We are setting up a line that makes thick silicon carbide rings for plasma etchers by growing the carbide from gas on graphite rings.
We need the SiC CVD reactor chamber for it, with its heating, work carrier and means of loading; pumps, scrubber, transformers, gas cabinet, oil unit and controls are ours and stand apart.

1. Load: at least 130 graphite rings a batch, 360 mm outside, 255 mm bore, 6 mm thick. At least 50 must show no support mark on either face; we machine their bores after coating.
2. Coat: 5.5 mm or more on both faces in one run of at most 280 hours, even within 10% over the batch.
3. Process: up to 1,350 °C in hydrogen with up to 20% methyltrichlorosilane (MTS), which leaves HCl. Vacuum below 0.1 mbar first, then up to 1.3 bar gauge.
4. Main joints must be proved tight at every closing, before gas is let in.
5. The hot zone must last at least two batches between overhauls. Gas-side pieces changed each batch must come out without a gas pipe being opened.
6. Two fitters must unload, reload and close the cold chamber within 12 hours. Our trolley comes from either side; its fork lifts to 1.5 m.
7. Room: 8 m clear height, 3 x 5 m of floor, 9 t dry. The platform beside it takes side loads only, by a 30 mm tie bar 3,955 mm over the floor.
8. Services: 380 V with 350 kW for heating; water at 3 bar, up to 500 l/min, mains with 2 NPT unions; oil at 39 bar; argon. Gas arrives by a 1/2 face seal, exhaust leaves by ISO-F160.
9. Six a year, at about 600,000 euros each.
10. The maker is a vessel and machine shop that also cuts graphite. It has no foundry or forge, and six a year pay for no dies.

The designer's answer:

**The coat sets every gap**

The carbide grows on whatever is hot, so I start there. I plan for 6.2 mm a batch, and for three batches between overhauls where the brief asks for two. Two lasting faces then close by 2 x 18.6 = 37 mm, so they stand 40 apart in the process gas. Where one of the two is changed each batch, the loss is 18.6 + 6.2 = 25 mm, and 26 will do. Rings at a pitch of 35 have 29 between bare faces and 16.6 at the end of a run.

A single stack of 130 rings would be 4.55 m tall, and it needs that height twice, once in the vessel and once outside it. That is 9.1 m under an 8 m roof. Three stacks of 44 would add nearly half a metre to the vessel and again to the loading travel. I take five stacks of 30, which makes 150 rings. Their poles stand on a circle of 720, where neighbouring rings pass 63 apart.

Ninety rings lie on three-armed graphite spiders, whose ledges touch only the inner edge. The other sixty have a hub and three spokes inside the bore and are stacked on spacers, so nothing touches the ring's faces. The spokes are cut away after coating.

**Loading from below**

Through the top, a crane would have to lower each stack past the brittle graphite heater with about 60 mm to spare. Instead the bottom head carries the whole load down by 1,800 mm into the open. The brim of each stack's foot is then 1,290 mm over the floor, within the trolley's reach. The columns stand only front and rear and their struts lean outward, so both sides are free.

Two ball screws, 40 x 10, move the head, with a guide bar beside each. Each servo gives 2.39 N m through 20:1, or 2.39 x 20 x 2π / 0.010 = 30 kN before losses, against a total load I estimate at 20 kN. The lid opens only for overhauls. It swings back on a hinge by 90°, and its edge then stands 6.91 m over the floor.

The platform may carry no weight, so four lugs hang the vessel on its own frame. The side bracket has a fork open at the top, in which the tie bar lies loosely.

**Joints that close without bolts**

At 1.47 bar, where the relief valve opens, a head is pushed off with 0.147 x π x 798² = 294 kN. Bolts would hold it, but the lower joint is 2.75 m over the floor and would have to be tightened overhead every batch. I use a locking ring with eight claws, which two oil cylinders turn by 11.25°. The claws ride up hardened wedges and stand on their flats, so pressure can't turn the ring back. Each claw takes 37 kN of this, and about 42 kN with the push of the squeezed seals. Its 30 mm heel, loaded 32 mm from the root over a width of 100, sees about 90 MPa, and some 160 at its 4 mm root fillet; even cast aluminium bronze yields only at 180.

A forged stainless ring would break the price, and the shop has no forge. The ring is flame-cut from S355 plate in two halves, with bronze claws let in. It has to be split anyway, because the claws reach in to a radius of 850 behind a flange of 885.

Two FKM cords of 8 mm lie in dovetails 6.2 deep, and are still squeezed by 20% when the claws' 0.2 mm of play is taken up. A drilled way leads to the room between them, where the plant can pump and prove both cords before gas is let in.

**A cold shell round a hot zone**

Seals and steel must stay cool, so the shell is double: a 12 mm wall in 316L, 23 mm of water and a 6 mm jacket in 304L. Vacuum and the water's safety valve together put 5.5 bar on the wall from outside, which gives 0.55 x 792 / 12 = 36 MPa. Buckling governs, though: it must be worked out for the pierced wall before release, and stiffening rings added if it needs them. The heads' inner dishes are spun from 20 mm plate, since a press tool is out of the question for twelve a year.

Inside, only graphite, graphite felt, boron nitride and the alumina sheath of one thermocouple meet the hot gas. The side felt is 57 mm thick. At 1 W/(m K), a cautious value in hydrogen, it passes 7.9 m² x 1,310 K / 0.057 m = 182 kW, and the two felt plugs about 28 kW more. Two heater zones of 150 kW cover that within the supply, and leave 90 kW for the gas and the felt's holes, still to be worked out.

A slotted graphite cylinder would be the simplest heater, but at 1.3 m across it is a costly block that one crack scraps. I use 18 turned rods a zone, joined by milled bridges. Six rods make a leg of about 0.05 ohm, so a delta at 50 V takes 3 x 50² / 0.05 = 150 kW.

Bare copper terminals outside would rely on 50 V, an unearthed supply and the plant's fence. Once one phase has an earth fault, a spanner dropped between another's terminal and the vessel could strike an arc. So each of the six has a hood of 4 mm ABS over its top, front and sides, which four screws hold to the gland's flange. Cable and hoses come in from below. At the three lower terminals a hose also leaves at the top, and there the hood is sawn in two, to close round it.

**Even coats, one shaft**

Each ring must face every side of the gas feed and of the heater in turn. Five driven poles would need five shaft seals. Instead one shaft turns the table, and five planets roll round a fixed sun gear: 55 and 35 teeth of module 8, centres 8 x 90 / 2 = 360. Gears and pole bearings are graphite, shut in and swept with argon. The shaft passes through one bought magnetic-fluid seal.

Thirty nozzles blow in at five stations and six heights, each with its own trim valve. Beside the stacks their tips stand at radius 580. Hot, coated and leaning, a stack reaches about 554, and the tip's own coat and growth leave about 18. The hot bore of 19 is down to 6.6 after a batch, so nozzles are wear pieces. They unscrew from inside, while the injectors and their gas seals stay in place. Even at the relief valve's 1.47 bar, 20% of MTS condenses at 44 °C at most, so main and risers are trace-heated to 70 °C.

**Making and erecting**

At six a year everything is cut, rolled, spun, turned, milled, bent or welded; the terminals' hoods are cemented together from cut sheet, and cement also holds the poles in their feet and the caps over the heater's bolts. Port holes are bored through both walls of the welded shell, so each pair lines up, and seal faces are turned after welding. Cylinders, motors, screws, rolling bearings, felt, valves and instruments are bought.

The rear frame goes up first, then the vessel with its locks, then the front frame. Felt, electrodes and heaters go in from above, followed by injectors, nozzles and gas risers. The lift comes next, then the bottom head with gears, table and stacks, then the lid and most of the hoses and cables, and last the terminals' hoods.

**Check against the brief**

Load: met, 150 rings for 130, 60 of them unmarked for 50. Thickness, run time and evenness: to be tested; the gaps allow 6.2 mm. Temperature: the power covers the felt's estimated loss; to be tested. Pressure: designed for 1.47 bar, to be tested. Vacuum: designed for 0.05 mbar, to be tested. HCl: cold 316L bears it only dry, so the purge before opening must be worked out. Proving the joints: met. Hot-zone life: the gaps allow three batches, to be tested. Pieces changed each batch: met. The exhaust's graphite liner comes out only when the exhaust pipe is unbolted, so it isn't one of them: the felt round its mouth stands 40 from it, and it stays in for all three batches, where a gap of 26 would close in the third. The exhaust's flow is to be tested at the 104 - 2 x 18.6 = 67 mm then left of its bore.

The 12 hours are to be tested; the lift takes 72 s and a lock 6 s. Trolley reach: met, 1.29 m, and 1.35 m with the 60 mm that frees a stack, under the fork's 1.5 m. Room: met, 6.91 m high under 8 m and about 2.3 x 4.24 m on 3 x 5 m. Mass: estimated at 6.4 t dry, to be weighed. Platform: met, the bar lies loose at 3,955 mm. Heating power: met, 300 kW of 350. Water: planned at 410 l/min, about 10 K warmer at full power; to be tested. Connections: gas, exhaust and water mains as asked; but the two heads also need four G1/2 water hoses, which the buyer has yet to agree to bring. Price: not costed, which must be done before release; plate-cut locking rings, single heater rods, one shaft seal, and 304L for jacket, outer dishes and lugs all serve it.

Weak spots still open: unlocking takes an estimated 15.7 kN m of the 17 available, too near for a guessed friction, so the claws must be kept greased and the lock cylinders must get a larger bore, which isn't drawn yet. The inner dishes, with 19 mm left after forming, are allowed just the 5.5 bar they may see, so their thickness must be measured, and thicker plate or a lower setting of the water's safety valve must give them a margin. The heater's terminal bolts lie under cemented caps, which have to be core-drilled out at an overhaul. The terminals' hoods are open below, and against a spanner pushed up from there only the low voltage, the unearthed supply and the fence protect. The hoods need a slotted floor of the same sheet, which isn't drawn yet.

One more: the three upper hoods are closed at the top, where hydrogen from a failed electrode seal would gather round the terminal. Before release each must get a row of 6 mm holes along its top, which let the gas out and keep a spanner off. The model doesn't have them yet. The lower hoods are vented by the saw cut and the room round the hose.

design.py (build123d, millimetres) builds the pieces and their assembly, and ends with product, the parts list, where each made piece names the folder of its shop programs. Its other words: bodies: what moves as one, the first standing still; joins: how the copies of a body hold; joints: a tree, each at 0 in the pose drawn; stops: copies that meet at the end of a range; loops: pins that close a linkage; couples: gears, screws, belts and cables; order: each copy with the way it comes from, and how far; show: about six seconds of the product at work; stands: false if it is held, hung or bolted down; mounted: what a wall, door or bench holds; planet: wheels on a carrier; carries: the load of its use; yearly: how many are made in a year; spec: the ratings, loads, sizes and flows of such a product; drives: what moves each axis; tools: tool points with their payload; unit: two parts of one bought reducer or screw; harnesses: wires and cables with their ends, holds and runs, cut to length; tolerances: datums, sizes and fits that matter, by piece. Part 1 of 7:

FILE: design.py
"""Vertical hot-wall SiC CVD reactor: five planetary stacks of 30 rings, bottom loading, the lid standing open."""

import math
from collections import namedtuple
from itertools import zip_longest

from build123d import *


# Angles count from +x. _R: a radius, _U: a distance along a port's or flat's normal, _H: a height over the lower seal face.

# Vessel
FLOOR_TO_SEAL, SHELL_H = 2750, 1760
BORE_R, WALL, WATER_GAP, JACKET = 780, 12, 23, 6  # the wall bears vacuum and the water's safety valve together, 5.5 bar from outside
JACKET_R = BORE_R + WALL + WATER_GAP + JACKET
FLANGE_R, FLANGE_T = 885, 55
SEAL_RADII, SEAL_CORD, GROOVE_MOUTH, GROOVE_FLOOR, GROOVE_DEEP = (798, 828), 8, 7.2, 12.5, 6.2  # dovetails, which keep the rings in
SNIFF_ANGLE, SNIFF_R, SNIFF_D, SNIFF_L, SNIFF_SLANT = 15, 809, 5, 49, 35  # by this way the plant pumps and watches the room between the rings
SNIFF_SPOT_D, SNIFF_SPOT_DEEP = 7, 3  # a spot face starts the slanted drill
TRACK_W, TRACK_R = 26.2, 872  # groove in the flange's rim, in which the locking ring rides
BAFFLES, BAFFLE_T, BAFFLE_GAP = ((500, 180), (935, 0), (1305, 180)), 10, 30  # height and angle of each gap
SCRIBE_R, SCRIBE_W, SCRIBE_DEEP = 838, 2, 0.5  # centre lines, front and rear; they stop short of the seals
LEDGE_R, LEDGE_H, LEDGE_T, LEDGE_WAYS, LEDGE_WAY_SPAN = 755, 25, 10, 12, 20
PORT_U, PORT_PLAY = 779, 0.2  # inner end of every port, and its play in the hole that is bored through both walls of the welded shell
EYE_ANGLES, EYE_R, EYE_H, EYE_T = (41.5, 141.5, 222.5, 317), 1075, 1180, 20  # lifting lugs
EYE_ROOT, EYE_TOE, EYE_D, EYE_RIM = 640, 12, 45, 55
LUG_X, LUG_Y, LUG_W, LUG_H, LUG_TALL, LUG_T = 255, 997, 140, 1000, 240, 20
LUG_BOLTS, LUG_HOLE, LUG_WEB = ((-40, 940), (40, 940)), 24, 12
PAD_T, PAD_TALL, PAD_SPAN, PAD_CORNER, PAD_VENT = 12, 400, 15, 30, 6  # it spreads a lug's load over the jacket
PAD_R, PAD_ANGLE = JACKET_R + PAD_T, math.degrees(math.asin(LUG_X / JACKET_R))
TIE_ANGLE, TIE_W, TIE_U, TIE_END_U, TIE_PIN_U = 180, 280, 972, 1125, 1090  # side bracket
TIE_BACK, TIE_CHEEK, TIE_BEND = 12, 25, 20
TIE_BOLTS, STAND_U, STAND_T, STAND_BEND = [(v, z) for v in (-75, 75) for z in (-45, 45)], TIE_U - TIE_BACK, 20, 30

# KF50 and ISO-F160 (ISO 2861, ISO 1609)
KF_D, KF_RIM, KF_TUBE, KF_BORE, KF_RECESS, KF_DEEP = 75, 3, 57, 50, 52.2, 2.5
KF_SLOPE = math.tan(math.radians(15))
KF_BACK = KF_RIM + KF_SLOPE * (KF_D - KF_TUBE) / 2
KF_LIP, KF_LAND, KF_WEB = 52, 55, 3.9
ISO_D, ISO_T, ISO_RECESS, ISO_DEEP, ISO_BOLTS, ISO_THREAD, ISO_BOLT_R, ISO_SOCKET = 225, 16, 153, 4.5, 8, 10, 100, 8
LONG_PORT_U, SHORT_PORT_U = 994, 905
EXHAUST, EXHAUST_U, EXHAUST_D, EXHAUST_BORE = (180, 400), 1000, 159, 150
EXHAUST_L = EXHAUST_U - ISO_T + ISO_SOCKET - PORT_U
COOLER_D, COOLER_BORE, COOLER_NECK, COOLER_U, COOLER_IN_U, COOLER_OUT_U = 190, 172, (178, 25), 815, 905, 945  # water sleeve of the exhaust port
COOLER_L = EXHAUST_U - ISO_T - COOLER_U
LINER_D, LINER_BORE, LINER_END_U, WRAP_PLAY = 120, 104, 990, 0.5

# Locks. Heights count from the seal face toward the head; the lower lock is the upper one turned over.
SIDES, RING_IN, RING_OUT, FIRST_FLAT, TURNED_OVER = 16, 900, 962, 5, 275
FLAT = 360 / SIDES
LOCK_TURN = FLAT / 2
HEAD_T, WEDGE_T, JAW_T, RING_T, COVER_T = 50, 15, 30, 150, 15
RING_TOP = HEAD_T + WEDGE_T + JAW_T
RING_FOOT = RING_TOP - RING_T
MID_SCREWS = ((912, -24), (912, 24))
CORNER_SCREWS = [(u, v) for u in (912, 946) for v in (-142, 142)]
CLAW_ANGLES = [FIRST_FLAT + FLAT * k for k in range(1, SIDES, 2)]
CLAW_W, CLAW_TIP_U, CLAW_HEEL_U, CLAW_BACK_U, CLAW_PLAY = 100, 873, 850, 945, 0.2
CLAW_ROOT, CLAW_BEVEL, CLAW_GAP, CLAW_GAP_DEEP, COVER_TAP_DEEP = 4, 12, 16, 21, 28
SPLIT_ANGLE, ARM_ANGLE = FIRST_FLAT + 2 * FLAT, FIRST_FLAT + 4 * FLAT
SHOE_FLATS, SHOE_U, SHOE_L, SHOE_W, SHOE_T, SHOE_CORNER, SHOE_PIN, SHOE_PIN_L = (2, 6), 886.5, 60, 24, 12.5, 3, 20, 22
SHOE_Z = (SHOE_W - TRACK_W - FLANGE_T) / 2  # toward the head a shoe has 2.2 of play in its track, and a claw's heel 0.2
ROLLER_FLATS, ROLLER_D, ROLLER_BORE, ROLLER_T, ROLLER_V, ROLLER_Z = (0, 4), 64, 16.1, 13, 70, -14
ROLLER_PLAY = 0.6  # the flange runs 20 K warmer than the ring, and grows 0.3
ROLLER_U = math.sqrt((FLANGE_R + ROLLER_D / 2 + ROLLER_PLAY) ** 2 - ROLLER_V**2)
ROLLER_PIN, ROLLER_PIN_L = 16, 80
SLOT, ROLLER_PIN_DEEP = (80, ROLLER_T + 0.2, 6), ROLLER_PIN_L + 4
CLAW_FLATS, POCKET_U, POCKET_W, POCKET_CORNER = (1, 3, 5, 7), CLAW_BACK_U + CLAW_PLAY, CLAW_W + 2 * CLAW_PLAY, 13
FISH_L, FISH_W, FISH_T, FISH_Z, FISH_SCREWS, FISH_SINK = 160, 80, 10, 45, (-60, -25, 25, 60), 22.4
RAM_Z, RAM_CLOSED, RAM_BORE, RAM_ROD, RAM_PIN, FORK_W, EAR_T = 20, 600, 63, 35, 25, 70, 30
RAM_STROKE, PISTON_T, RAM_CAP, RAM_HEAD, RAM_PORTS = 275, 50, 110, (400, 455), ((88, 45), (427, 48))
FORK_GAP = EAR_T + 2  # takes plate as rolled
CIRCLIPS = {25: (23.9, 1.3), 40: (37.5, 1.85)}  # root and width of the groove, DIN 471
ANCHOR_PIN, EAR_R, ANCHOR_FOOT_U = (706, 987), 30, 955
POST_END, POST_STEP, POST_BACK, POST_FRONT, POST_WALL = -203, -106, -117, -42, 20  # from the anchor's pin
ARM_PIN, ARM_W, ARM_BASE_T, ARM_RIBS, ARM_RIB_T, ARM_SCREWS = (1093, -193), 56, 12, (-42, 42), 20, (-85, 0, 85)
SHELF_ANGLE, SHELF_W, SHELF_T, SHELF_ENDS, SHELF_RIB_L, POST_T = 60.5, 150, 20, (1163, 1078), 245, 100
SHELF_BOLTS = [(u, v) for u in (993, 1061) for v in (-33, 33)]
POST_Z = RAM_Z - EAR_T / 2 - POST_T
BELT_T, BELT_ROOT, SHELF_RIB_TALL = 30, 40, 120
SHELF_Z = POST_Z - SHELF_T - BELT_T
SENSOR_LEAD = 2.5  # off a claw's middle, so that its edge trips the sensor only in the last 12 of the ring's travel
SENSOR_ANGLES, SENSOR_R, SENSOR_Z = (CLAW_ANGLES[0] + LOCK_TURN + SENSOR_LEAD, CLAW_ANGLES[-1] - SENSOR_LEAD), 862, -89  # locked, and open
SENSOR_D, SENSOR_THREAD_L, SENSOR_L = 18, 66, 81

# Heads
HEAD_IN_R, HEAD_R, HEAD_LUG_R, HEAD_LUG_W = 760, 868, 895, 150
WEDGE_U, WEDGE_W, WEDGE_L, WEDGE_SUNK, RAMP_L, RAMP_RISE = 882, 22, 120, 4, 35, 3  # past the ramp, both fingers of a claw stand on the flat
WEDGE_BORE, WEDGE_BORE_DEEP, WEDGE_BORE_ROOT = 15, 10, 1
SEAT_U, SEAT_L, SEAT_CORNER = (863, 915), WEDGE_L + 0.2, 7
CROWN_R, KNUCKLE_R, SKIRT, INNER_DISH_T, OUTER_DISH_T = 2000, 100, 20, 20, 10
CROWN_Z = HEAD_T + SKIRT - math.sqrt((CROWN_R - KNUCKLE_R) ** 2 - (BORE_R - KNUCKLE_R) ** 2)  # centre of the crown's sphere
DOME_R = CROWN_R + JACKET_R - BORE_R
BOSS_D, BOSS_Z, EYE_THREAD, EYE_DEEP, BOSS_TAP_DEEP = 220, (270, 350), 24, 45, 28
GALLERY_D, GALLERY_Z = 140, (304, 314)  # the head's water reaches into the drive boss, under the pedestal
VENT_Z = HEAD_T + SKIRT + 5  # the highest place of the water space in the bottom head, and in the open lid
CROWN_VENT_R, CROWN_VENT_DEEP, CROWN_VENT_D = 80, 30, 6  # that of the shut lid is vented through its boss
NIPPLE_R, NIPPLE_D, NIPPLE_BORE, NIPPLE_TAIL, NIPPLE_Z = 600, 25, 14, 19, (-12, 25, 54, 65)  # foot, shoulder, barb and tip
REBATE_R, REBATE_DEEP = 776, 20  # the brim of a felt plug lies loose in it
PLUG_THROAT, PLUG_CLEAR = 8, 5  # between the floor plug and the side felt, and between it and the ledge
PLUG_R, PLUG_DEEP, PEDESTAL_D, PEDESTAL_SUNK, PEDESTAL_PLAY, PEDESTAL_DOWEL_R = 675, 115, 200, 5, 0.4, 92
FELT_PIN_D, FELT_PIN_HOLE, FELT_PIN_HEAD, FELT_PIN_THREAD, FELT_PIN_SPIGOT = 44, 52, (120, 12), 36, 30
PIN_SEAT_D, PIN_SEAT_Z, PIN_SEAT_DEEP = 70, 245, 40
FOOT_D, FOOT_TAP_DEEP = 75, 26

# Hot zone
# A batch lays 6.2 of SiC on each hot face. Stacks, nozzles, table cover and hub cap are changed after each; the rest is stripped or renewed after three.
WEAR_GAP, LIFE_GAP = 26, 40  # in the process gas, between a piece that is changed and one that stays, and between two that stay
FELT_R, FELT_PLAY, CAGE_R, CAGE_T = 717, 1, 775, 2
FELT_H = (LEDGE_H + LEDGE_T, SHELL_H - LEDGE_H - LEDGE_T)
FELT_RISE, CAGE_RISE, CAGE_GAP = 0.004, 0.008, 3  # hot, they grow up from the ledge by these shares; the cage's open seam, in degrees, takes its growth in girth
BRIM_W, BRIM_T = 5, 3  # of the carbon sleeves that line the felt's mouths
RELIEF_WAY, RELIEF_WAY_D, RELIEF_WINDOW, RELIEF_CHANNEL = (70.5, 700), 76, 100, (110, 28)  # above the relief pipe, which so sees no glow
HEATER_IN, HEATER_OUT, TERMINAL_OUT, TERMINAL_U = 600, 652, 665, 663
ROD_R, ROD_STEP, BRIDGE_SPAN = 626, 20, 25
ROD_D, ROD_L, ROD_COLLAR, ROD_THREAD, ROD_NUT_T, FOOT_BRIDGE_T, TOP_BRIDGE_T = 29, 490, (38, 12), 24, 20, 30, 60
ROD_ENDS = (2 - FOOT_BRIDGE_T, ROD_L + TOP_BRIDGE_T + ROD_NUT_T + 1)
ROD_NUT, PLANET_NUT = (38, 34), (75, 65)  # outside and across the flats
ZONE_H = (320, 970)  # hot, at the end of the third batch, the table's cover passes 27 under the heater
FEED_H = [h + FOOT_BRIDGE_T + ROD_L + TOP_BRIDGE_T / 2 for h in ZONE_H]
SIGHT_H = (570, 1230)
ELECTRODE_ANGLES, SUPPORT_ANGLES = (90, 210, 330), (10, 50, 130, 170, 250, 290)
SUPPORT_D, SUPPORT_U, SOCKET_D, SOCKET_CAP_D, SOCKET_END_U = 40, (598, 882), 56, 90, 905
SUPPORT_SEAT, SOCKET_FLOOR_U = SUPPORT_D + 0.4, 890  # the heater grows 5 in radius, and the supports slide in their cold sockets
STUD_D, STUD_COLLAR, STUD_BRIM = 70, (82, 701), (100, 710)  # diameter, and where it begins
STUD_NECK, STUD_HEEL, STUD_END_U, SHIM_T, SHIM_BORE = (56, 715), (74, 760), 775, 4, 25
STUD_U = TERMINAL_U + SHIM_T
STUD_L, STUD_TAP_DEEP, TERMINAL_THREAD, TERMINAL_BOLT_L, TERMINAL_HEAD, TERMINAL_HEAD_T, TERMINAL_PLAY = STUD_END_U - STUD_U, 40, 24, 73, 40, 16, 4
TERMINAL_CAP_D, TERMINAL_CAP_T = TERMINAL_HEAD + TERMINAL_PLAY - 0.2, 7
TERMINAL_SUNK = TERMINAL_CAP_T + 1 + TERMINAL_HEAD_T
ELECTRODE_D, ELECTRODE_TAIL_D, ELECTRODE_PORT_D, GLAND_D = 40, 38, 90, 49
COLLAR_U, BUSH_T, GLAND_U, CLAMP_U, OUTLET_U, ELECTRODE_END_U = 865, 5, 905, 1000, 1058, 1085
COLLAR_D, COLLAR_T, COLLAR_ROOM, GLAND_FLANGE_D, GLAND_FLANGE_T, BUSH_D, BUSH_SPIGOT = 56, 15, 70, 160, 20, 64, 13
NOSE_THREAD, NOSE_L, GLAND_THREAD_Z, ELECTRODE_BORE, OUTLET_FLAT, PIPE_TAP_DEEP = 30, 30, (42, 68), 18, (22, 3), 18
NOSE_Z, OUTLET_Z, ELECTRODE_END_Z = (u - COLLAR_U for u in (STUD_END_U, OUTLET_U, ELECTRODE_END_U))
CLAMP_W, CLAMP_T, CLAMP_SCREW_Y, CLAMP_SEAT = 70, 40, 33, 23
CLAMP_Y, CLAMP_SLIT, CLAMP_HEAD_ROOM, PALM_T, PALM_HOLES = (-120, -32, 48), 3, 20, 20, (-62, -102)
HOOD_W, HOOD_Y, HOOD_L, HOOD_T, HOOD_EARS, HOOD_HOLE, HOOD_CUT = 104, (-125, 60), 234, 4, (150, 70), 30, 2  # insulating hood of a terminal
HOOD_SCREWS = [(x, y) for x in (-63.5, 63.5) for y in (-25, 25)]
G18, G14, G12, G2, FACE_SEAL_14, FACE_SEAL_12 = 9.73, 13.16, 20.96, 59.6, 14.29, 22.23  # outside diameters of threads

# Gas, instruments and water
NOZZLE_ANGLES = (345, 54, 126, 195, 270)
NOZZLE_H = (415, 590, 800, 1045, 1220, 1440)  # five levels blow between two rings, and the top one over the stacks
TOP_TIP_U, TIP_L, TIP_D, TIP_FLATS, BARREL_D = 540, 24, 28, 24, 24
TIP_U = 580  # beside the stacks, which reach 554 when they are hot, coated and leaning
BARREL_BORE, BARREL_END_U, BARREL_FLOOR = 19, 810, 10  # the wide bore reaches back into the cooled port
NOZZLE_D, NOZZLE_BORE, NOZZLE_THREAD, NOZZLE_SPIGOT = 18, 6, 14, 18
TIP_BEVEL, INJECTOR_L, INLET_L, PLUG_Z = 2.5, 36, 36, (-3, 4)
STEM_D, STEM_L, STEM_SOCKET, STEM_FUNNEL, NOZZLE_PLAY = 44, 80, 50, 11, 0.2
STEM_TAP_DEEP = STEM_SOCKET + NOZZLE_SPIGOT + 5
FaceSeal = namedtuple("FaceSeal", "thread bore bead nose nose_l shank_l flats")  # lengths count from the bead's tip
SEAL_14, SEAL_12 = FaceSeal(FACE_SEAL_14, 4.6, 7.85, 12.2, 4.8, 15.7, 16), FaceSeal(FACE_SEAL_12, 10.2, 14.5, 19.4, 5, 19, 24)
BEAD_T, BEAD_R, THREAD_RELIEF, SEAL_HEXAGON_T, GASKET_BORE, GASKET_T = 0.4, 0.8, 2.5, 9, 5.6, 0.7
BELLOWS_RISE, BELLOWS_D = 130, 14  # from a trim valve up to its place on the riser
TRIM_Z, TRIM_BODY, TRIM_TALL, TRIM_STEM = 25, 28, 25, 12
RISER_U, RISER_D, MAIN_R, MAIN_D, MAIN_H, GAS_WALL, VALVE_STUB = 1095, 19.05, 922, 25.4, 290, 1.6, 9.53
MAIN_SIDES, MAIN_BEND, MAIN_TAIL = (195, 220, 245, 270, 295, 320, 345, 368, 391, 414, 438, 462, 486), 100, 65  # the straights' normals
STAY_T, STAY_END_U = 10, MAIN_R + 6
RISER_STAY_H, RISER_STAY_W, RISER_STAY_T, RISER_PLAY = (965, 1375), 36, 12, 0.35
STAY_SCREW_U, RISER_STAY_END_U = RISER_U + (RISER_D + RISER_PLAY + 6) / 2, RISER_U + 22
DRAIN_V, DRAIN_DROP = 40, 38  # along the main from its last riser, and under it
LAG_T, LAG_BOOT, LAG_COLLAR = 8.5, 38, (56, 40)  # heating jackets: wall, boot of a valve, collar of a stay or union
POD_W, POD_L, POD_DROP, POD_V, POD_X = 30, 50, 32, -35, -66  # their thermostats hang under main and risers
GAS_UNION_U, GAS_UNION_L = MAIN_R + MAIN_D / 2 - 4.5, 101.6  # a riser comes off here, with its valves, to free the injectors
RISER_START, RISER_BEND, RISER_TOP = GAS_UNION_U + GAS_UNION_L - RISER_U, 40, NOZZLE_H[-1] + BELLOWS_RISE + 40 - MAIN_H
RISER_HOLES = [h + BELLOWS_RISE - MAIN_H for h in NOZZLE_H]
PYROMETER_ANGLE, WINDOW_ANGLE, SIGHT_TUBE_U, SIGHT_TUBE_D = 230, 310, 620, 22
SIGHT_BORE, SIGHT_FLOOR = 15, 8
PYROMETER_U, PYROMETER_SIDE, PYROMETER_SCREWS, PYROMETER_ARM_T = 1098, 43, (25, 75), 20
PYROMETER_BEVEL = math.degrees(math.asin((PYROMETER_SIDE + PYROMETER_ARM_T / 2) / JACKET_R))
GAUGE, PURGE, PROBE, PROBE_D = (250, 580), (106, 1400), (262, SIGHT_H[1]), 10
RELIEF, RELIEF_U, RELIEF_PIPE_D, POT_D, POT_TOP, SWITCH_U = (RELIEF_WAY[0], 580), 1070, 76.1, 100, 75, 995
RELIEF_WALL, POT_SEAT, POT_FOOT, POT_FLOOR, POT_BORE, POT_INLET, POT_THREAD_L = 7, 32, -55, -42, 57, 50, 28
POT_GROOVE, BLOW_OFF_ANGLE, BLOW_OFF = (66, 76.4, 3), 55, (105, 0, 60)  # groove of the O-ring 66 x 4, and the valve's outlet flange
SWITCH_BOSS_D, SWITCH_BOSS_R = 25, (28, 50)
WATER_X, WATER_Y, WATER_D, WATER_WALL, BRANCH_D, BRANCH_WALL = 992, 130, 60.3, 8, 48.3, 2.6  # heavy pipe, as it is tapped
WATER_ANGLE, WATER_R = math.degrees(math.atan2(WATER_Y, WATER_X)), math.hypot(WATER_X, WATER_Y)
WATER_IN, WATER_OUT, BLEEDS = (-WATER_ANGLE, 200), (WATER_ANGLE, 1585), ((-WATER_ANGLE, 75), (WATER_ANGLE, SHELL_H - 75))  # inlet, outlet, drain and vent of the jacket
ORIFICE_D, ORIFICE_U = 32, JACKET_R - 2  # its loss of 0.6 bar drives the water through the electrodes
WATER_TOP_H, RETURN_FOOT_H, WATER_BEND, JACKET_SAFETY = 1645, 620, 90, (150, 1400)
MAINS_H, MAINS_NECK, MAINS_L, MAINS_THREAD_L = 1460, 40, 140, 20  # the stubs for the plant's mains point outward, well under the locking ring
TAIL_H, TAIL_SLANT, STUB_U, BRANCH_WAY = (740, 705, 670), 125, 17, 40
MONITOR, MONITOR_L, MONITOR_SOCKET = (TAIL_SLANT, TAIL_H[1]), 52, (0, -65, 31)
RAIL_H, RAIL_X, RAIL_T, RAIL_TAP_DEEP = (825, 1155), (962, 997), 20, 20
BOX_W, BOX_TALL, BOX_DEEP, BOX_LUG = 190, 270, 80, 40
BOX_SOCKET = (50, BOX_TALL / 2, 50)
NOZZLES = [(a, h) for a in NOZZLE_ANGLES for h in NOZZLE_H]
ELECTRODES = [(a, h) for h in FEED_H for a in ELECTRODE_ANGLES]
SUPPORTS = [(a, h) for h in FEED_H for a in SUPPORT_ANGLES]
PYROMETERS = [(PYROMETER_ANGLE, h) for h in SIGHT_H]
WINDOWS = [*PYROMETERS, (WINDOW_ANGLE, SIGHT_H[1])]
SHORT_PORTS = [*WINDOWS, GAUGE, PURGE, PROBE]

# Work carrier
RING_D, RING_BORE, RING_THICK, RINGS, RING_PITCH = 360, 255, 6, 30, 35
POLE_R, POLE_ANGLES, POLE_PHASES = 360, [90 + 72 * k for k in range(5)], (6, 9, -4, 11, 3)  # phases in teeth
SPOKES, SPOKE_W, SPOKE_BLEND, SPOKED_STACKS = 3, 14, 5, 2
SPOKE_T, SPOKE_R, SPOKE_ROOT, SPOKE_TAPER, SPOKE_TIP, SPIDER_HUB, SPACER_BORE = 8, 131, 11, 24, 5, 64, 45
RING_Z, SPOKE_STEP_R = 4, RING_BORE / 2 - 0.5  # the ledge at a spoke's tip
POLE_FOOT_D, POLE_FOOT_T, HUB_D, HUB_CROWN_D, HUB_BORE = 190, 15, 240, 170, 80.4
HUB_NUT_D, HUB_THREAD, SPANNER_HOLE, HUB_BRIM_T, HUB_CROWN_T, HUB_PLAY = 150, 100, (10, 15), 14, 8, 1
MODULE, SUN_TEETH, PLANET_TEETH, BACKLASH, GEAR_H, GEAR_T = 8, 55, 35, 1, 150, 40
TABLE_R, TABLE_H, TABLE_T, HUB_T, HUB_NUT_T = 620, 205, 50, 20, 25
TABLE_TOP = TABLE_H + TABLE_T
TABLE_COVER_R, TABLE_COVER_T = 632, 6
TABLE_DRIVE_L, HUB_LEAD_IN, PEDESTAL_BORE, PEDESTAL_WALL, PEDESTAL_NOTCH = TABLE_T - 2, 2.5, 146, 10, (12.6, 28)
CURB_R, CURB_H, CURB_GAP = (520, 540), (100, 230), 4  # wall of the gear case, and its gap in the table's groove
JOURNAL_D, POLE_BUSH_D, THRUST_D, THRUST_T, SPINDLE_TOP, POLE_SUNK, PLANET_THREAD, PLANET_NUT_T = 60, 114, 80, 33, 52, 60, 36, 20
WELL_D, WELL_BORE, WELL_TALL, BUSH_TAIL_D, BUSH_WAYS, BUSH_WAY_D, BUSH_WAY_R = 124, 108, 80, 74, 6, 14, 46
BELL_D, BELL_NECK, BELL_GAP, BELL_MOUTH, BELL_L = 150, 30, 3, 20, 60
STACK_H = TABLE_TOP + THRUST_T + SPINDLE_TOP + POLE_FOOT_T  # cold, the gaps stand up to 5 under the nozzles: hot, they have risen 3 to 9
POLE_L, POLE_SOCKET = POLE_SUNK + POLE_FOOT_T + RINGS * RING_PITCH, POLE_SUNK + 2
PLANET_Z = GEAR_H - TABLE_TOP - THRUST_T  # under the spindle's thrust face
POLE_SQUARE, PLANET_SQUARE, TABLE_SQUARE, SUN_SQUARE, SQUARE_PLAY = (36, 7), (48, 12), (104, 30), (170, 55), 0.2  # side, corner radius

# Table drive
SHAFT_SEAT_H, SHAFT_FLANGE_D, DOWEL_R, SHAFT_BORE, SHAFT_BORE_END = -230, 140, 55, 16, -8
SPIGOT_D, SHAFT_FOOT_T, SHAFT_WAIST_D, SHAFT_HEAD_T = 60, 40, 112, 14
DOWEL_D, DOWEL_L, DOWEL_SUNK, DOWEL_VENT, SHAFT_FLANGE_T = 12, 35, 15, 6, 20
DOWEL_SOCKET, SPIGOT_PLAY = (13, 25), 0.4  # the steel grows four times as much as the graphite
HUB_FLOAT = 0.6  # at each end of the gearbox's hub: only the taper bearings locate the shaft
SEAL_D, SEAL_L, SEAL_SUNK, SEAL_LEAD_IN, SEAL_SHAFT_D, SEAL_GROOVE = 120, 55, 5, 1, 70, (90, 100.4, 3)  # groove of the O-ring 90 x 4
CONE_BORE, CUP_D, CONE_T, CUP_SEATS = 60, 110, 23.75, (-425, -485)  # taper roller bearing 30212
HOUSING_D, HOUSING_FLANGE_D, HOUSING_FLANGE_T, HOUSING_FOOT_H, HOUSING_BOLT_R, HOUSING_BORE = 145, 220, 20, -530, 95, 98
ADAPTER_T, WORM_SIDE, WORM_HUB, WORM_BORE, WORM_BOLT_R, WORM_CENTRES = 20, 55, 120, 35, 57.5, 75
WORM_H = HOUSING_FOOT_H - ADAPTER_T - WORM_SIDE
SHAFT_END_H = WORM_H - WORM_HUB / 2 - HUB_FLOAT
ADAPTER_SPIGOT, ADAPTER_BOLT_ANGLE, WORM_PILOT, WORM_SCREW_SEAT = 3, 15, (95, 4), (15, 10)
KEY_W, KEY_T, KEY_L, KEY_SUNK = 10, 8, 80, 5
UNION_FLANGE_T, PURGE_H, PURGE_WAY, PURGE_VALVE_L = 12, -BOSS_Z[1] - HOUSING_FLANGE_T / 2, 6, 34
UNION_WINDOW, UNION_L = 22, 137
HUB_WASHER_D, HUB_WASHER_T, HUB_SCREW, HUB_SCREW_L, HUB_SCREW_HEAD, HUB_SCREW_VENT, HUB_TAP_DEEP = 78, 10, 16, 35, (28, 10), 5, 30

# Frame, lift and lid hinge
COLUMN, COLUMN_WALL, COLUMN_CORNER, COLUMN_Y, SOLE_T, CAP_T = 140, 8, 20, 1230, 25, 6
ANCHOR_HOLE, ANCHOR_X, ANCHOR_Y, SOLE_Y = 24, 115, 60, 100  # M20 anchors, from a column's axis
COLUMN_FACE = COLUMN_Y - COLUMN / 2
BRACKET_Y, SEAT_T = 880, 25  # the seats are shimmed or dressed at erection, until the shut lid lies flat on its seal face
BRACKET_TOP = FLOOR_TO_SEAL + LUG_H - SEAT_T
FRONT_TOP = BRACKET_TOP + 15
RUNG = (80, 140, 6, 12)  # width, height, wall, corner radius
MIDDLE_RUNG_Z, RUNG_Z, SOLE_X = 1940, 2850, 410
STRUT, STRUT_LEAN, STRUT_ANCHOR_X, TOE_X = (50, 100, 5, 10), 16, 90, 130  # it braces a frame outward, and leaves the trolley's way free
STRUT_L = (RUNG_Z - RUNG[1] / 2 - SOLE_T) / math.cos(math.radians(STRUT_LEAN))
STRUT_Y = STRUT_L * math.sin(math.radians(STRUT_LEAN))
TRAVEL, LIFT_Y, LIFT_PLATE_T, LIFT_PLATE_W = 1800, 1095, 25, 120  # lowered, a stack has 273 of headroom, and needs 60 to come off
BEAM_W, BEAM_TALL, BEAM_WALL, BEAM_END, BEAM_TOP_H, FOOT_Y, MOUNT_T = 80, 160, 6, 1025, -355, 450, 50
FEET = [(x, y) for x in (LUG_X, -LUG_X) for y in (FOOT_Y, -FOOT_Y)]
END_SCREWS = (-170, -95)  # from the screw's or bar's axis
END_H = BEAM_TOP_H + LIFT_PLATE_T
BOOM_X, BOOM_Y, BOOM_T, DOCK_HOLES = 978, (-597, -520), 15, ((948, -22), (948, 22))
SCREW_D, SCREW_LEAD, SCREW_L, SCREW_TOP_H, SCREW_JOURNAL, NUT_BOLT_R, NUT_FLANGE_T = 40, 10, 2000, -225, 30, 39, 14
NUT_FLATS, ROCKER_LAND, ROCKER_CHEEK, ROCKER_PLAY, ROCKER_BORE, KEEPER_L = 70, (8, 2), 10, 0.3, 66, 40
ROCKER_L, ROCKER_W, ROCKER_TALL = LIFT_PLATE_W + 2 * ROCKER_CHEEK, NUT_FLATS + 2 * ROCKER_CHEEK, KEEPER_L - NUT_FLANGE_T - ROCKER_PLAY
ROCKER_T = ROCKER_TALL - 2 * ROCKER_LAND[1]
FIXED_SEAT, FIXED_FLANGE, FIXED_L, FIXED_BOLT_R, COUPLING_Z, SERVO_Z, SERVO_BOLT_R = 34, 30, 66, 47.5, 83, 186, 50
BAR_FLOOR, BAR_FLOOR_HOLE = 10, 25
BAR_D, BALL_BUSH_D, BALL_BUSH_L, GUIDE_L, GUIDE_BELOW, BUMPER_T = 40, 60, 80, 320, 65, 30
BALL_BUSH_SEAT = BALL_BUSH_D + 0.04  # a press would close the bush on its balls
FOOT_LEG_T, FOOT_LEG_L, FOOT_SCREWS, KEY_HOLE = 30, 70, ((-30, -15), (30, -15)), 24
GUSSET_L, GUSSET_TALL, GUSSET_T, GUSSET_X = 110, 70, 10, 45
FIXED_PILOT, SERVO_PILOT, NUT_PILOT, GUIDE_D, TAIL_BEARING = 75, 80, 63, 80, (62, 16)
LOW_PLATE_H, TOP_PLATE_H = SCREW_TOP_H - SCREW_L - LIFT_PLATE_T, SCREW_TOP_H + FIXED_SEAT - LIFT_PLATE_T
BAR_PLATE_H = END_H - GUIDE_BELOW + GUIDE_L + 10
HINGE_Y, HINGE_Z, LID_OPEN, TAIL_L, TAIL_ANGLE, JACK_Z = 1400, 110, 90, 345, 20, -1080  # heights over the upper seal face
LID_ARM_T, CHEEK_T, CHEEK_GAP, HINGE_PIN, HINGE_BUSH_D = 30, 20, 32, 40, 50
HINGE_W, HINGE_BACK, HINGE_BACK_T, HINGE_NOSE, HINGE_FOOT = CHEEK_GAP + 2 * CHEEK_T, COLUMN_Y + COLUMN / 2 - HINGE_Y, 20, 48, -280
JACK_CLOSED, JACK_STROKE, JACK_BORE, JACK_ROD = 860, 500, 125, 56
REAR_TOP = FLOOR_TO_SEAL + SHELL_H + HINGE_Z - 85
STOP_Z, STOP_SCREWS, STOP_DEEP, STOP_FLOOR = 1400, ((-20, -27), (20, 27)), 53, 3
SCANNER_Z, SCANNER_PLATE_T, SCANNER_SCREWS, SCANNER_SOCKET = 50, 4, ((-35, 105), (35, 105)), (-62, -24, 25)  # the beam passes under the lowered head
GUARD_D, GUARD_BORE, GUARD_L, GUARD_LAND = 78, 72, SERVO_Z - FIXED_SEAT - FIXED_FLANGE - 10.5, 14

# Ways, ports and sockets of the hoses and cables
RACK_ANGLES, RACK_H, RACK_W, RACK_T = (37, 81, 117, 157, 201, 237, 277, 321, 357), (158, 1602), 30, 3
RACK_SLOT, RACK_SLOT_V, RACK_SLOT_H, EYELET_D = (10, 12), 16, range(170, 1571, 40), 8
PORT_DEEP, OIL_BORE, SHAFT_WAY, HEAD_WAY = 16, 7, 9, 14
OIL_BLOCK, OIL_PORT_Y, OIL_PORT_Z, OIL_ANGLE, OIL_H = (50, 80, 40), (20, -20), 18, 138, (1565, 270)
THROTTLE_L, ELBOW_L, BANJO_REACH, JACK_PORTS, JACK_SOCKET, JACK_LINK = 70, 34, 40, ((50, -90, 20), (50, -90, -20)), (100, 0, -82), (100, -120, 0)
CROSSBAR, CROSSBAR_Y, CROSSBAR_Z, CROSSBAR_TILT, LOOP_X, LOOP_Z = 50, 1220, (4000, 1690), 15, 100, (1380, 1360)
MANIFOLD, MANIFOLD_L, MANIFOLD_RISE = 50, 280, 20
DIP_TAIL_Z, UNION_TAIL_Z, BOOM_EYELET, LID_EYELETS = 25, (-82, -122), (330, -26), ((-1000, 283), (-600, 268))
SADDLE_L, SADDLE_RISE, SADDLE_T, SADDLE_EYELETS = 120, 25, 5, ((96, -56), (108, -115))
HANGER_W, HANGER_L, SCANNER_MOUNTS, LID_FLOW_MOUNTS = 30, 150, range(370, 1651, 320), range(3680, 2079, -320)
SERVO_SOCKETS, MOTOR_SOCKETS = ((-65, 20, 215), (-65, -20, 215)), ((16, 230, -95), (16, 190, -95))
SOCKET_BOX, SOCKET_BOX_TALL, SOCKET_BOX_SCREW_X, BOX_SOCKETS, BOX_GLANDS = (-100, -110, 100, 40), 80, 113, ((70, -50), (30, -80)), ((25, -85), (-25, -85), (75, -85), (-75, -85))
ENTRY_L, STRIP_PITCH, STRIP_W, STRIP_Z = 20, 3.5, 48, 30
ENTRIES = [(4 * STRIP_PITCH * (k - 5.5), 50 if k % 2 else 24) for k in range(12)]  # glands in two rows
EARTH_BOSS, EARTH_BAR_Z, EARTH_PITCH, LID_EARTH = 25, 4250, 50, (-250, 130)
RUNG_L = 2 * LUG_X - COLUMN

PIN_PLAY = 0.1
PRESS = 0.03  # off the hole that takes a bought pin or bearing
CLEAR = {4: 4.5, 6: 6.6, 8: 9, 10: 11, 12: 13.5, 16: 17.5, 20: 22}
PITCH = {4: 0.7, 5: 0.8, 6: 1, 8: 1.25, 10: 1.5, 12: 1.75, 14: 1.5, 16: 2, 20: 2.5, 24: 3, 30: 2, 36: 3, 40: 1.5, 60: 2, 100: 4}
PITCH |= {G18: 0.907, G14: 1.337, G12: 1.814, G2: 2.309, FACE_SEAL_14: 1.411, FACE_SEAL_12: 1.814, WATER_D: 2.209}
DRIVER_SLOT = 4  # wide and deep
LOW, HIGH = (Align.CENTER, Align.CENTER, Align.MIN), (Align.CENTER, Align.CENTER, Align.MAX)


def polar(r, angle, v=0):
    """The point r along the ray at that angle, and v to its left."""
    c, s = math.cos(math.radians(angle)), math.sin(math.radians(angle))
    return r * c - v * s, r * s + v * c


def turn(angle):
    return Rot(0, 0, angle)


def radial(angle, h, u):
    """A place on a port's axis: z points outward, y up."""
    return turn(angle) * Pos(u, 0, h) * Location(Plane.YZ)


def dome(r):
    """Height of a head's outer skin over its seal face."""
    return CROWN_Z + math.sqrt(DOME_R**2 - r**2)


def pin(d, at, along, long):
    """A round boss, or the room of a hole."""
    return Solid.make_cylinder(d / 2, long, Plane(at, z_dir=along))


def port(at, along, thread, bore, deep):
    """The room of a tapped port, and of the way that is drilled on from it."""
    return [pin(thread, at, along, PORT_DEEP), pin(bore, at, along, deep)]


def stepped(*steps, bores=(), chamfers=()):
    """A turned piece: steps and bores are (diameter, from z, to z), chamfers (diameter, z, size)."""
    with BuildPart() as piece:
        for rounds, mode in ((steps, Mode.ADD), (bores, Mode.SUBTRACT)):
            for d, z0, z1 in rounds:
                with Locations((0, 0, z0)):
                    Cylinder(d / 2, z1 - z0, align=LOW, mode=mode)
        for d, z, size in chamfers:
            chamfer(piece.edges().filter_by(GeomType.CIRCLE).sort_by(lambda rim: rim.distance_to((d / 2, 0, z)))[0], size)
    return piece.part


def slotted(screw):
    """The same piece with a screwdriver's slot across its top."""
    box = screw.bounding_box()
    with BuildPart() as piece:
        add(screw)
        with Locations((0, 0, box.max.Z)):
            Box(box.size.X, DRIVER_SLOT, 2 * DRIVER_SLOT, mode=Mode.SUBTRACT)
    return piece.part


def turned(*profile):
    """A turned piece from its half section (r, z)."""
    with BuildPart() as piece:
        with BuildSketch(Plane.XZ):
            Polygon(*profile, align=None)
        revolve(axis=Axis.Z)
    return piece.part


def tube(d, bore, long):
    return stepped((d, 0, long), bores=[(bore, 0, long)])


def oblong(x0, y0, x1, y1, r=0):
    return [(x0, y0, r), (x1, y0, r), (x1, y1, r), (x0, y1, r)]


def plate(outline, thick, holes=()):
    """A flat piece: corners are (x, y) or (x, y, radius), holes (x, y, diameter)."""
    with BuildPart() as piece:
        with BuildSketch() as blank:
            Polygon(*[corner[:2] for corner in outline], align=None)
            for x, y, *radius in outline:
                if any(radius):
                    fillet(blank.vertices().sort_by_distance((x, y, 0))[0], radius[0])
            for x, y, d in holes:
                with Locations((x, y)):
                    Circle(d / 2, mode=Mode.SUBTRACT)
        extrude(amount=thick, dir=(0, 0, 1))
    return piece.part


def box_section(wide, tall, wall, corner, long):
    with BuildPart() as piece:
        with BuildSketch():
            RectangleRounded(wide, tall, corner)
            RectangleRounded(wide - 2 * wall, tall - 2 * wall, corner - wall, mode=Mode.SUBTRACT)
        extrude(amount=long)
    return piece.part


def square(size, z0, z1, play=0):
    """A driving square with round corners; the play comes off the male one."""
    with BuildPart() as piece:
        with BuildSketch(Plane.XY.offset(z0)):
            RectangleRounded(size[0] - play, size[0] - play, size[1])
        extrude(amount=z1 - z0)
    return piece.part


def hexagon(flats, z0, z1):
    with BuildPart() as piece:
        with BuildSketch(Plane.XY.offset(z0)):
            RegularPolygon(flats / 2, 6, major_radius=False)
        extrude(amount=z1 - z0)
    return piece.part


def arc_bar(r0, r1, thick, start, span):
    with BuildPart() as piece:
        with BuildSketch(Plane.XZ.rotated((0, 0, start))):
            with Locations((r0, 0)):
                Rectangle(r1 - r0, thick, align=Align.MIN)
        revolve(axis=Axis.Z, revolution_arc=span)
    return piece.part


def pierced(r0, r1, h0, h1, holes):
    """A drum with radial holes, given as (places, diameter)."""
    with BuildPart() as drum:
        add(stepped((2 * r1, h0, h1), bores=[(2 * r0, h0, h1)]))
        add([pin(d, (*polar(r0 - 10, a), h), (*polar(1, a), 0), r1 - r0 + 20) for places, d in holes for a, h in places], mode=Mode.SUBTRACT)
    return drum.part


# ---------------------------------------------------------------- Vessel
PORT_TUBES = [(NOZZLES + SHORT_PORTS, KF_TUBE), (ELECTRODES, ELECTRODE_PORT_D), (SUPPORTS, SOCKET_D), ([RELIEF], RELIEF_PIPE_D), ([EXHAUST], EXHAUST_D)]
SHELL_HOLES = [(places, d + PORT_PLAY) for places, d in PORT_TUBES]
JACKET_HOLES = [*SHELL_HOLES, ([WATER_OUT], BRANCH_D)]
SNIFF = Plane(turn(SNIFF_ANGLE) * Pos(SNIFF_R, 0, 0) * Rot(0, 180 - SNIFF_SLANT, 0))
SNIFF_WAY, SNIFF_SPOT = ((d, tuple(SNIFF.offset(-SNIFF_SPOT_DEEP).origin), tuple(SNIFF.z_dir), SNIFF_SPOT_DEEP + deep) for d, deep in ((SNIFF_D, SNIFF_L), (SNIFF_SPOT_D, SNIFF_SPOT_DEEP)))
SNIFF_PORT = (G18, (*tuple(SNIFF.offset(SNIFF_L).origin)[:2], -FLANGE_T), (0, 0, 1), PORT_DEEP)


def make_main_flange():
    with BuildPart() as flange:
        with BuildSketch(Plane.XZ):
            with Locations((BORE_R, -FLANGE_T)):
                Rectangle(FLANGE_R - BORE_R, FLANGE_T, align=Align.MIN)
            with Locations(*[(r, 0) for r in SEAL_RADII]):
                Polygon((GROOVE_MOUTH / 2, 0), (-GROOVE_MOUTH / 2, 0), (-GROOVE_FLOOR / 2, -GROOVE_DEEP), (GROOVE_FLOOR / 2, -GROOVE_DEEP), align=None, mode=Mode.SUBTRACT)
            with Locations((FLANGE_R, -FLANGE_T / 2)):
                Rectangle(2 * (FLANGE_R - TRACK_R), TRACK_W, mode=Mode.SUBTRACT)
        revolve(axis=Axis.Z)
        add([pin(*SNIFF_SPOT), pin(*SNIFF_WAY), pin(*SNIFF_PORT)], mode=Mode.SUBTRACT)
        with BuildSketch():
            with PolarLocations(FLANGE_R, 2, 90):
                SlotOverall(2 * (FLANGE_R - SCRIBE_R), SCRIBE_W)
        extrude(amount=-SCRIBE_DEEP, mode=Mode.SUBTRACT)
    return flange.part


def make_inner_wall():
    return pierced(BORE_R, BORE_R + WALL, FLANGE_T, SHELL_H - FLANGE_T, SHELL_HOLES)


def make_jacket():
    """It goes over the baffles sprung open, is drawn tight on them, and has its long seam welded last."""
    angle, h = WATER_IN
    with BuildPart() as jacket:
        add(pierced(JACKET_R - JACKET, JACKET_R, FLANGE_T, SHELL_H - FLANGE_T, [*JACKET_HOLES, ([WATER_IN], ORIFICE_D), (BLEEDS, G14)]))
        add(pin(WATER_D, (*polar(ORIFICE_U, angle), h), (*polar(1, angle), 0), JACKET), mode=Mode.SUBTRACT)  # seat of the supply riser
    return jacket.part


def make_water_baffle():
    return arc_bar(BORE_R + WALL, BORE_R + WALL + WATER_GAP - 1, BAFFLE_T, BAFFLE_GAP / 2, 360 - BAFFLE_GAP)


def make_ledge():
    """Between its welds the argon passes down from behind the cage, to the joint of the floor felt."""
    with BuildPart() as ledge:
        add(tube(2 * BORE_R, 2 * LEDGE_R, LEDGE_T))
        with PolarLocations(0, LEDGE_WAYS):
            add(arc_bar(CAGE_R + CAGE_T, BORE_R + 1, LEDGE_T, -LEDGE_WAY_SPAN / 2, LEDGE_WAY_SPAN), mode=Mode.SUBTRACT)
    return ledge.part


def kf_stub(long, bore=KF_BORE):
    """A KF50 flange with its face on z = 0 and its tube toward +z."""
    return turned((bore / 2, KF_DEEP), (KF_RECESS / 2, KF_DEEP), (KF_RECESS / 2, 0), (KF_D / 2, 0), (KF_D / 2, KF_RIM), (KF_TUBE / 2, KF_BACK), (KF_TUBE / 2, long), (bore / 2, long))


def make_long_port():
    return kf_stub(LONG_PORT_U - PORT_U)


def make_short_port():
    return kf_stub(SHORT_PORT_U - PORT_U)


def make_electrode_port():
    inner, seat = PORT_U - GLAND_U, COLLAR_U + BUSH_T - GLAND_U
    with BuildPart() as gland:
        add(stepped((ELECTRODE_PORT_D, inner, 0), (GLAND_FLANGE_D, -GLAND_FLANGE_T, 0), bores=[(GLAND_D, inner, 0), (COLLAR_ROOM, inner, seat)],
                    chamfers=[(GLAND_D, 0, 2), (GLAND_D, seat, 1), (GLAND_FLANGE_D, 0, 1)]))
        add([pin(6, (x, y, 0), (0, 0, -1), GLAND_FLANGE_T) for x, y in HOOD_SCREWS], mode=Mode.SUBTRACT)  # outside the vacuum
    return gland.part


def support_socket(bore):
    inner, cap = PORT_U - SOCKET_FLOOR_U, SOCKET_END_U - SOCKET_FLOOR_U
    lead_in = 1.5 + (SUPPORT_SEAT - bore) / 2
    return stepped((SOCKET_D, inner, 0), (SOCKET_CAP_D, 0, cap), bores=[(bore, inner, 0)], chamfers=[(bore, inner, lead_in), (SOCKET_CAP_D, cap, 1)])


def make_support_socket():
    return support_socket(SUPPORT_SEAT)


def make_exhaust_port():
    return tube(EXHAUST_D, EXHAUST_BORE, EXHAUST_L)


COOLER_PORTS = [((0, side * COOLER_D / 2, u - COOLER_U), (0, -side, 0)) for side, u in ((-1, COOLER_IN_U), (1, COOLER_OUT_U))]


def exhaust_sleeve_blank():
    neck, long = COOLER_NECK
    return stepped((COOLER_D, 0, COOLER_L - long), (neck, 0, COOLER_L), bores=[(COOLER_BORE, 0, COOLER_L)])


def make_exhaust_sleeve():
    """It sits on the jacket with a saddle; water enters below, and leaves at the top beside the flange."""
    with BuildPart() as sleeve:
        add(exhaust_sleeve_blank())
        add(pin(2 * JACKET_R, (0, -COOLER_D, -COOLER_U), (0, 1, 0), 2 * COOLER_D), mode=Mode.SUBTRACT)
        add([pin(G14, *way, PORT_DEEP) for way in COOLER_PORTS], mode=Mode.SUBTRACT)
    return sleeve.part


def make_exhaust_flange():
    """ISO-F160, with a socket for the pipe; it is tapped M10, as the water sleeve leaves no room for nuts."""
    with BuildPart() as flange:
        add(stepped((ISO_D, 0, ISO_T), bores=[(EXHAUST_BORE, 0, ISO_T), (ISO_RECESS, 0, ISO_DEEP), (EXHAUST_D + 0.5, ISO_T - ISO_SOCKET, ISO_T)]))
        with PolarLocations(ISO_BOLT_R, ISO_BOLTS, 180 / ISO_BOLTS):
            Hole(ISO_THREAD / 2)
    return flange.part


def make_relief_pipe():
    with BuildPart() as pipe:
        add(tube(RELIEF_PIPE_D, RELIEF_PIPE_D - 2 * RELIEF_WALL, RELIEF_U - PORT_U - POT_SEAT))
        add(pin(SWITCH_BOSS_D, (0, 0, SWITCH_U - PORT_U), (-1, 0, 0), RELIEF_PIPE_D), mode=Mode.SUBTRACT)
    return pipe.part


def make_switch_boss():
    """Its flat face takes the seal of the pressure switch."""
    return stepped((SWITCH_BOSS_D, *SWITCH_BOSS_R), bores=[(G14, *SWITCH_BOSS_R)])


def make_relief_pot():
    inner, outer, deep = POT_GROOVE
    with BuildPart() as pot:
        add(stepped((POT_D, POT_FOOT, POT_TOP), bores=[(POT_BORE, POT_FLOOR, POT_TOP), (G2, POT_TOP - POT_THREAD_L, POT_TOP)]))
        add([pin(RELIEF_PIPE_D, (-POT_SEAT, 0, 0), (-1, 0, 0), POT_D), pin(POT_INLET, (0, 0, 0), (-1, 0, 0), POT_D)], mode=Mode.SUBTRACT)
        with Locations((0, 0, POT_TOP - deep)):
            add(tube(outer, inner, deep), mode=Mode.SUBTRACT)
    return pot.part


def make_lifting_lug():
    reach = EYE_R - JACKET_R
    side = [(0, -EYE_ROOT / 2, 0), (EYE_TOE, -EYE_ROOT / 2, 0), (reach, -40, EYE_RIM)]
    return plate(side + [(x, -y, r) for x, y, r in reversed(side)], EYE_T, [(reach - EYE_RIM, 0, EYE_D)])


def make_lug_pad():
    with BuildPart() as pad:
        add(arc_bar(JACKET_R, PAD_R, PAD_TALL, 0, PAD_SPAN))
        fillet(pad.edges().sort_by(SortBy.LENGTH)[:4], PAD_CORNER)
        add(pin(PAD_VENT, (0, 0, PAD_CORNER), (*polar(1, PAD_SPAN / 2), 0), 2 * PAD_R), mode=Mode.SUBTRACT)
    return pad.part


def make_right_lug():
    """A length of beam; z runs inward from its free end, and the other is cut to the pad."""
    with BuildPart() as lug:
        with BuildSketch():
            Rectangle(LUG_WEB, LUG_TALL)
            with GridLocations(0, LUG_TALL - LUG_T, 1, 2):
                Rectangle(LUG_W, LUG_T)
        extrude(amount=LUG_Y)
        add(pin(2 * PAD_R, (-LUG_X, -LUG_TALL, LUG_Y), (0, 1, 0), 2 * LUG_TALL), mode=Mode.SUBTRACT)
        add([pin(LUG_HOLE, (x, 0, LUG_Y - y), (0, -1, 0), LUG_TALL) for x, y in LUG_BOLTS], mode=Mode.SUBTRACT)
    return lug.part


def make_left_lug():
    with BuildPart() as lug:
        add(make_right_lug())
        mirror(about=Plane.YZ, mode=Mode.REPLACE)
    return lug.part

def make_tie_stand():
    """A channel bent from plate; its back lies on z = 0, and its legs are cut to the jacket."""
    with BuildPart() as stand:
        with BuildSketch(Plane.YZ):
            for inset, corner, mode in ((0, STAND_BEND + STAND_T, Mode.ADD), (STAND_T, STAND_BEND, Mode.SUBTRACT)):
                with Locations((0, inset)):
                    RectangleRounded(LUG_TALL - 2 * inset, STAND_U, corner, align=(Align.CENTER, Align.MIN), mode=mode)
        extrude(amount=TIE_W / 2, both=True)
        add(pin(2 * JACKET_R, (0, -LUG_TALL, STAND_U), (0, 1, 0), 2 * LUG_TALL), mode=Mode.SUBTRACT)
        add([pin(16, (v, z, 0), (0, 0, 1), STAND_T) for v, z in TIE_BOLTS], mode=Mode.SUBTRACT)
    return stand.part


def make_tie_back():
    """Back and floor of the side bracket are one folded plate."""
    with BuildPart() as back:
        with BuildSketch(Plane.YZ) as angle:
            with Locations((-LUG_TALL / 2, 0)):
                Rectangle(LUG_TALL, TIE_BACK, align=Align.MIN)
                Rectangle(TIE_BACK, TIE_END_U - STAND_U, align=Align.MIN)
            for inset in (TIE_BACK, 0):
                fillet(angle.vertices().sort_by_distance((inset - LUG_TALL / 2, inset, 0))[0], TIE_BEND + TIE_BACK - inset)
        extrude(amount=TIE_W / 2 - TIE_CHEEK, both=True)
        with Locations(*TIE_BOLTS):
            Hole(CLEAR[16] / 2)
    return back.part


def make_tie_cheek():
    """The fork in its top edge takes a 30 mm tie bar of the plant's platform."""
    long, fork = TIE_END_U - STAND_U, TIE_PIN_U - STAND_U
    return plate([(0, 0), (long, 0), (long, LUG_TALL), (fork + 16, LUG_TALL), (fork + 16, LUG_TALL - 50, 15), (fork - 16, LUG_TALL - 50, 15), (fork - 16, LUG_TALL), (0, LUG_TALL)], TIE_CHEEK)


def make_anchor_belt():
    """A cylinder's shelf, with half of the ring that spreads its 12 kN round the jacket."""
    half = SHELF_W / 2
    with BuildPart() as belt:
        with BuildSketch() as blank:
            Circle(FLANGE_R)
            Polygon((0, -half), (SHELF_ENDS[0], -half), (SHELF_ENDS[1], half), (0, half), align=None)
            fillet(blank.vertices().sort_by_distance((FLANGE_R, 0, 0))[:2], BELT_ROOT)
            Circle(JACKET_R, mode=Mode.SUBTRACT)
            split(bisect_by=Plane.YZ)
            with Locations(*SHELF_BOLTS):
                Circle(CLEAR[16] / 2, mode=Mode.SUBTRACT)
            with Locations(*[polar(SENSOR_R, a - SHELF_ANGLE) for a in SENSOR_ANGLES]):
                Circle(SENSOR_D / 2, mode=Mode.SUBTRACT)
        extrude(amount=BELT_T)
    return belt.part


def make_shelf_rib():
    return plate([(0, 0), (0, -SHELF_RIB_TALL), (SHELF_RIB_L, -15), (SHELF_RIB_L, 0)], SHELF_T)


def pyrometer_arm_blank():
    root = JACKET_R - 6
    clamp = SHORT_PORT_U + KF_WEB / 2  # it dips under the window's clamp
    end = PYROMETER_U + PYROMETER_SCREWS[1] + 20
    outline = [(root, -125), (clamp + 70, -125), (end, -25), (end, 25), (clamp + 60, 25), (clamp + 40, -55), (root, -55)]
    return plate(outline, PYROMETER_ARM_T, [(PYROMETER_U + s, 0, CLEAR[6]) for s in PYROMETER_SCREWS])


def make_pyrometer_arm():
    """It stands beside the port, so its root is bevelled to lie on the jacket."""
    seat = up(PYROMETER_SIDE + PYROMETER_ARM_T) * Rot(0, PYROMETER_BEVEL, 0) * radial(0, 0, JACKET_R)
    with BuildPart() as arm:
        add(pyrometer_arm_blank())
        split(bisect_by=Plane(seat))
    return arm.part


# ---------------------------------------------------------------- Locks
def half_polygon():
    with BuildSketch() as half:
        RegularPolygon(RING_OUT, SIDES, major_radius=False, rotation=FLAT / 2)
        RegularPolygon(RING_IN, SIDES, major_radius=False, rotation=FLAT / 2, mode=Mode.SUBTRACT)
        Rectangle(3 * RING_OUT, 2 * RING_OUT, align=(Align.CENTER, Align.MIN), mode=Mode.INTERSECT)
    return half.sketch


def on_flats(pattern, step=1):
    """The places of a pattern of screws on every flat, or every second one, of a half ring."""
    return [p for k in range(0, SIDES // 2 + 1, step) for u, v in pattern if (p := polar(u, k * FLAT, v))[1] > 0]


def ring_blank():
    with BuildSketch() as blank:
        add(half_polygon())
        with Locations(*[turn(k * FLAT) * Pos(RING_IN + 1, 0) for k in SHOE_FLATS]):
            Trapezoid(80, RING_IN + 1 - SHOE_U, 30, rotation=90, align=(Align.CENTER, Align.MIN))  # pads of the slide shoes
        fillet(blank.vertices().filter_by(lambda v: v.Y > 1 and RING_IN < math.hypot(v.X, v.Y) < RING_OUT), POCKET_CORNER)
    return blank.sketch
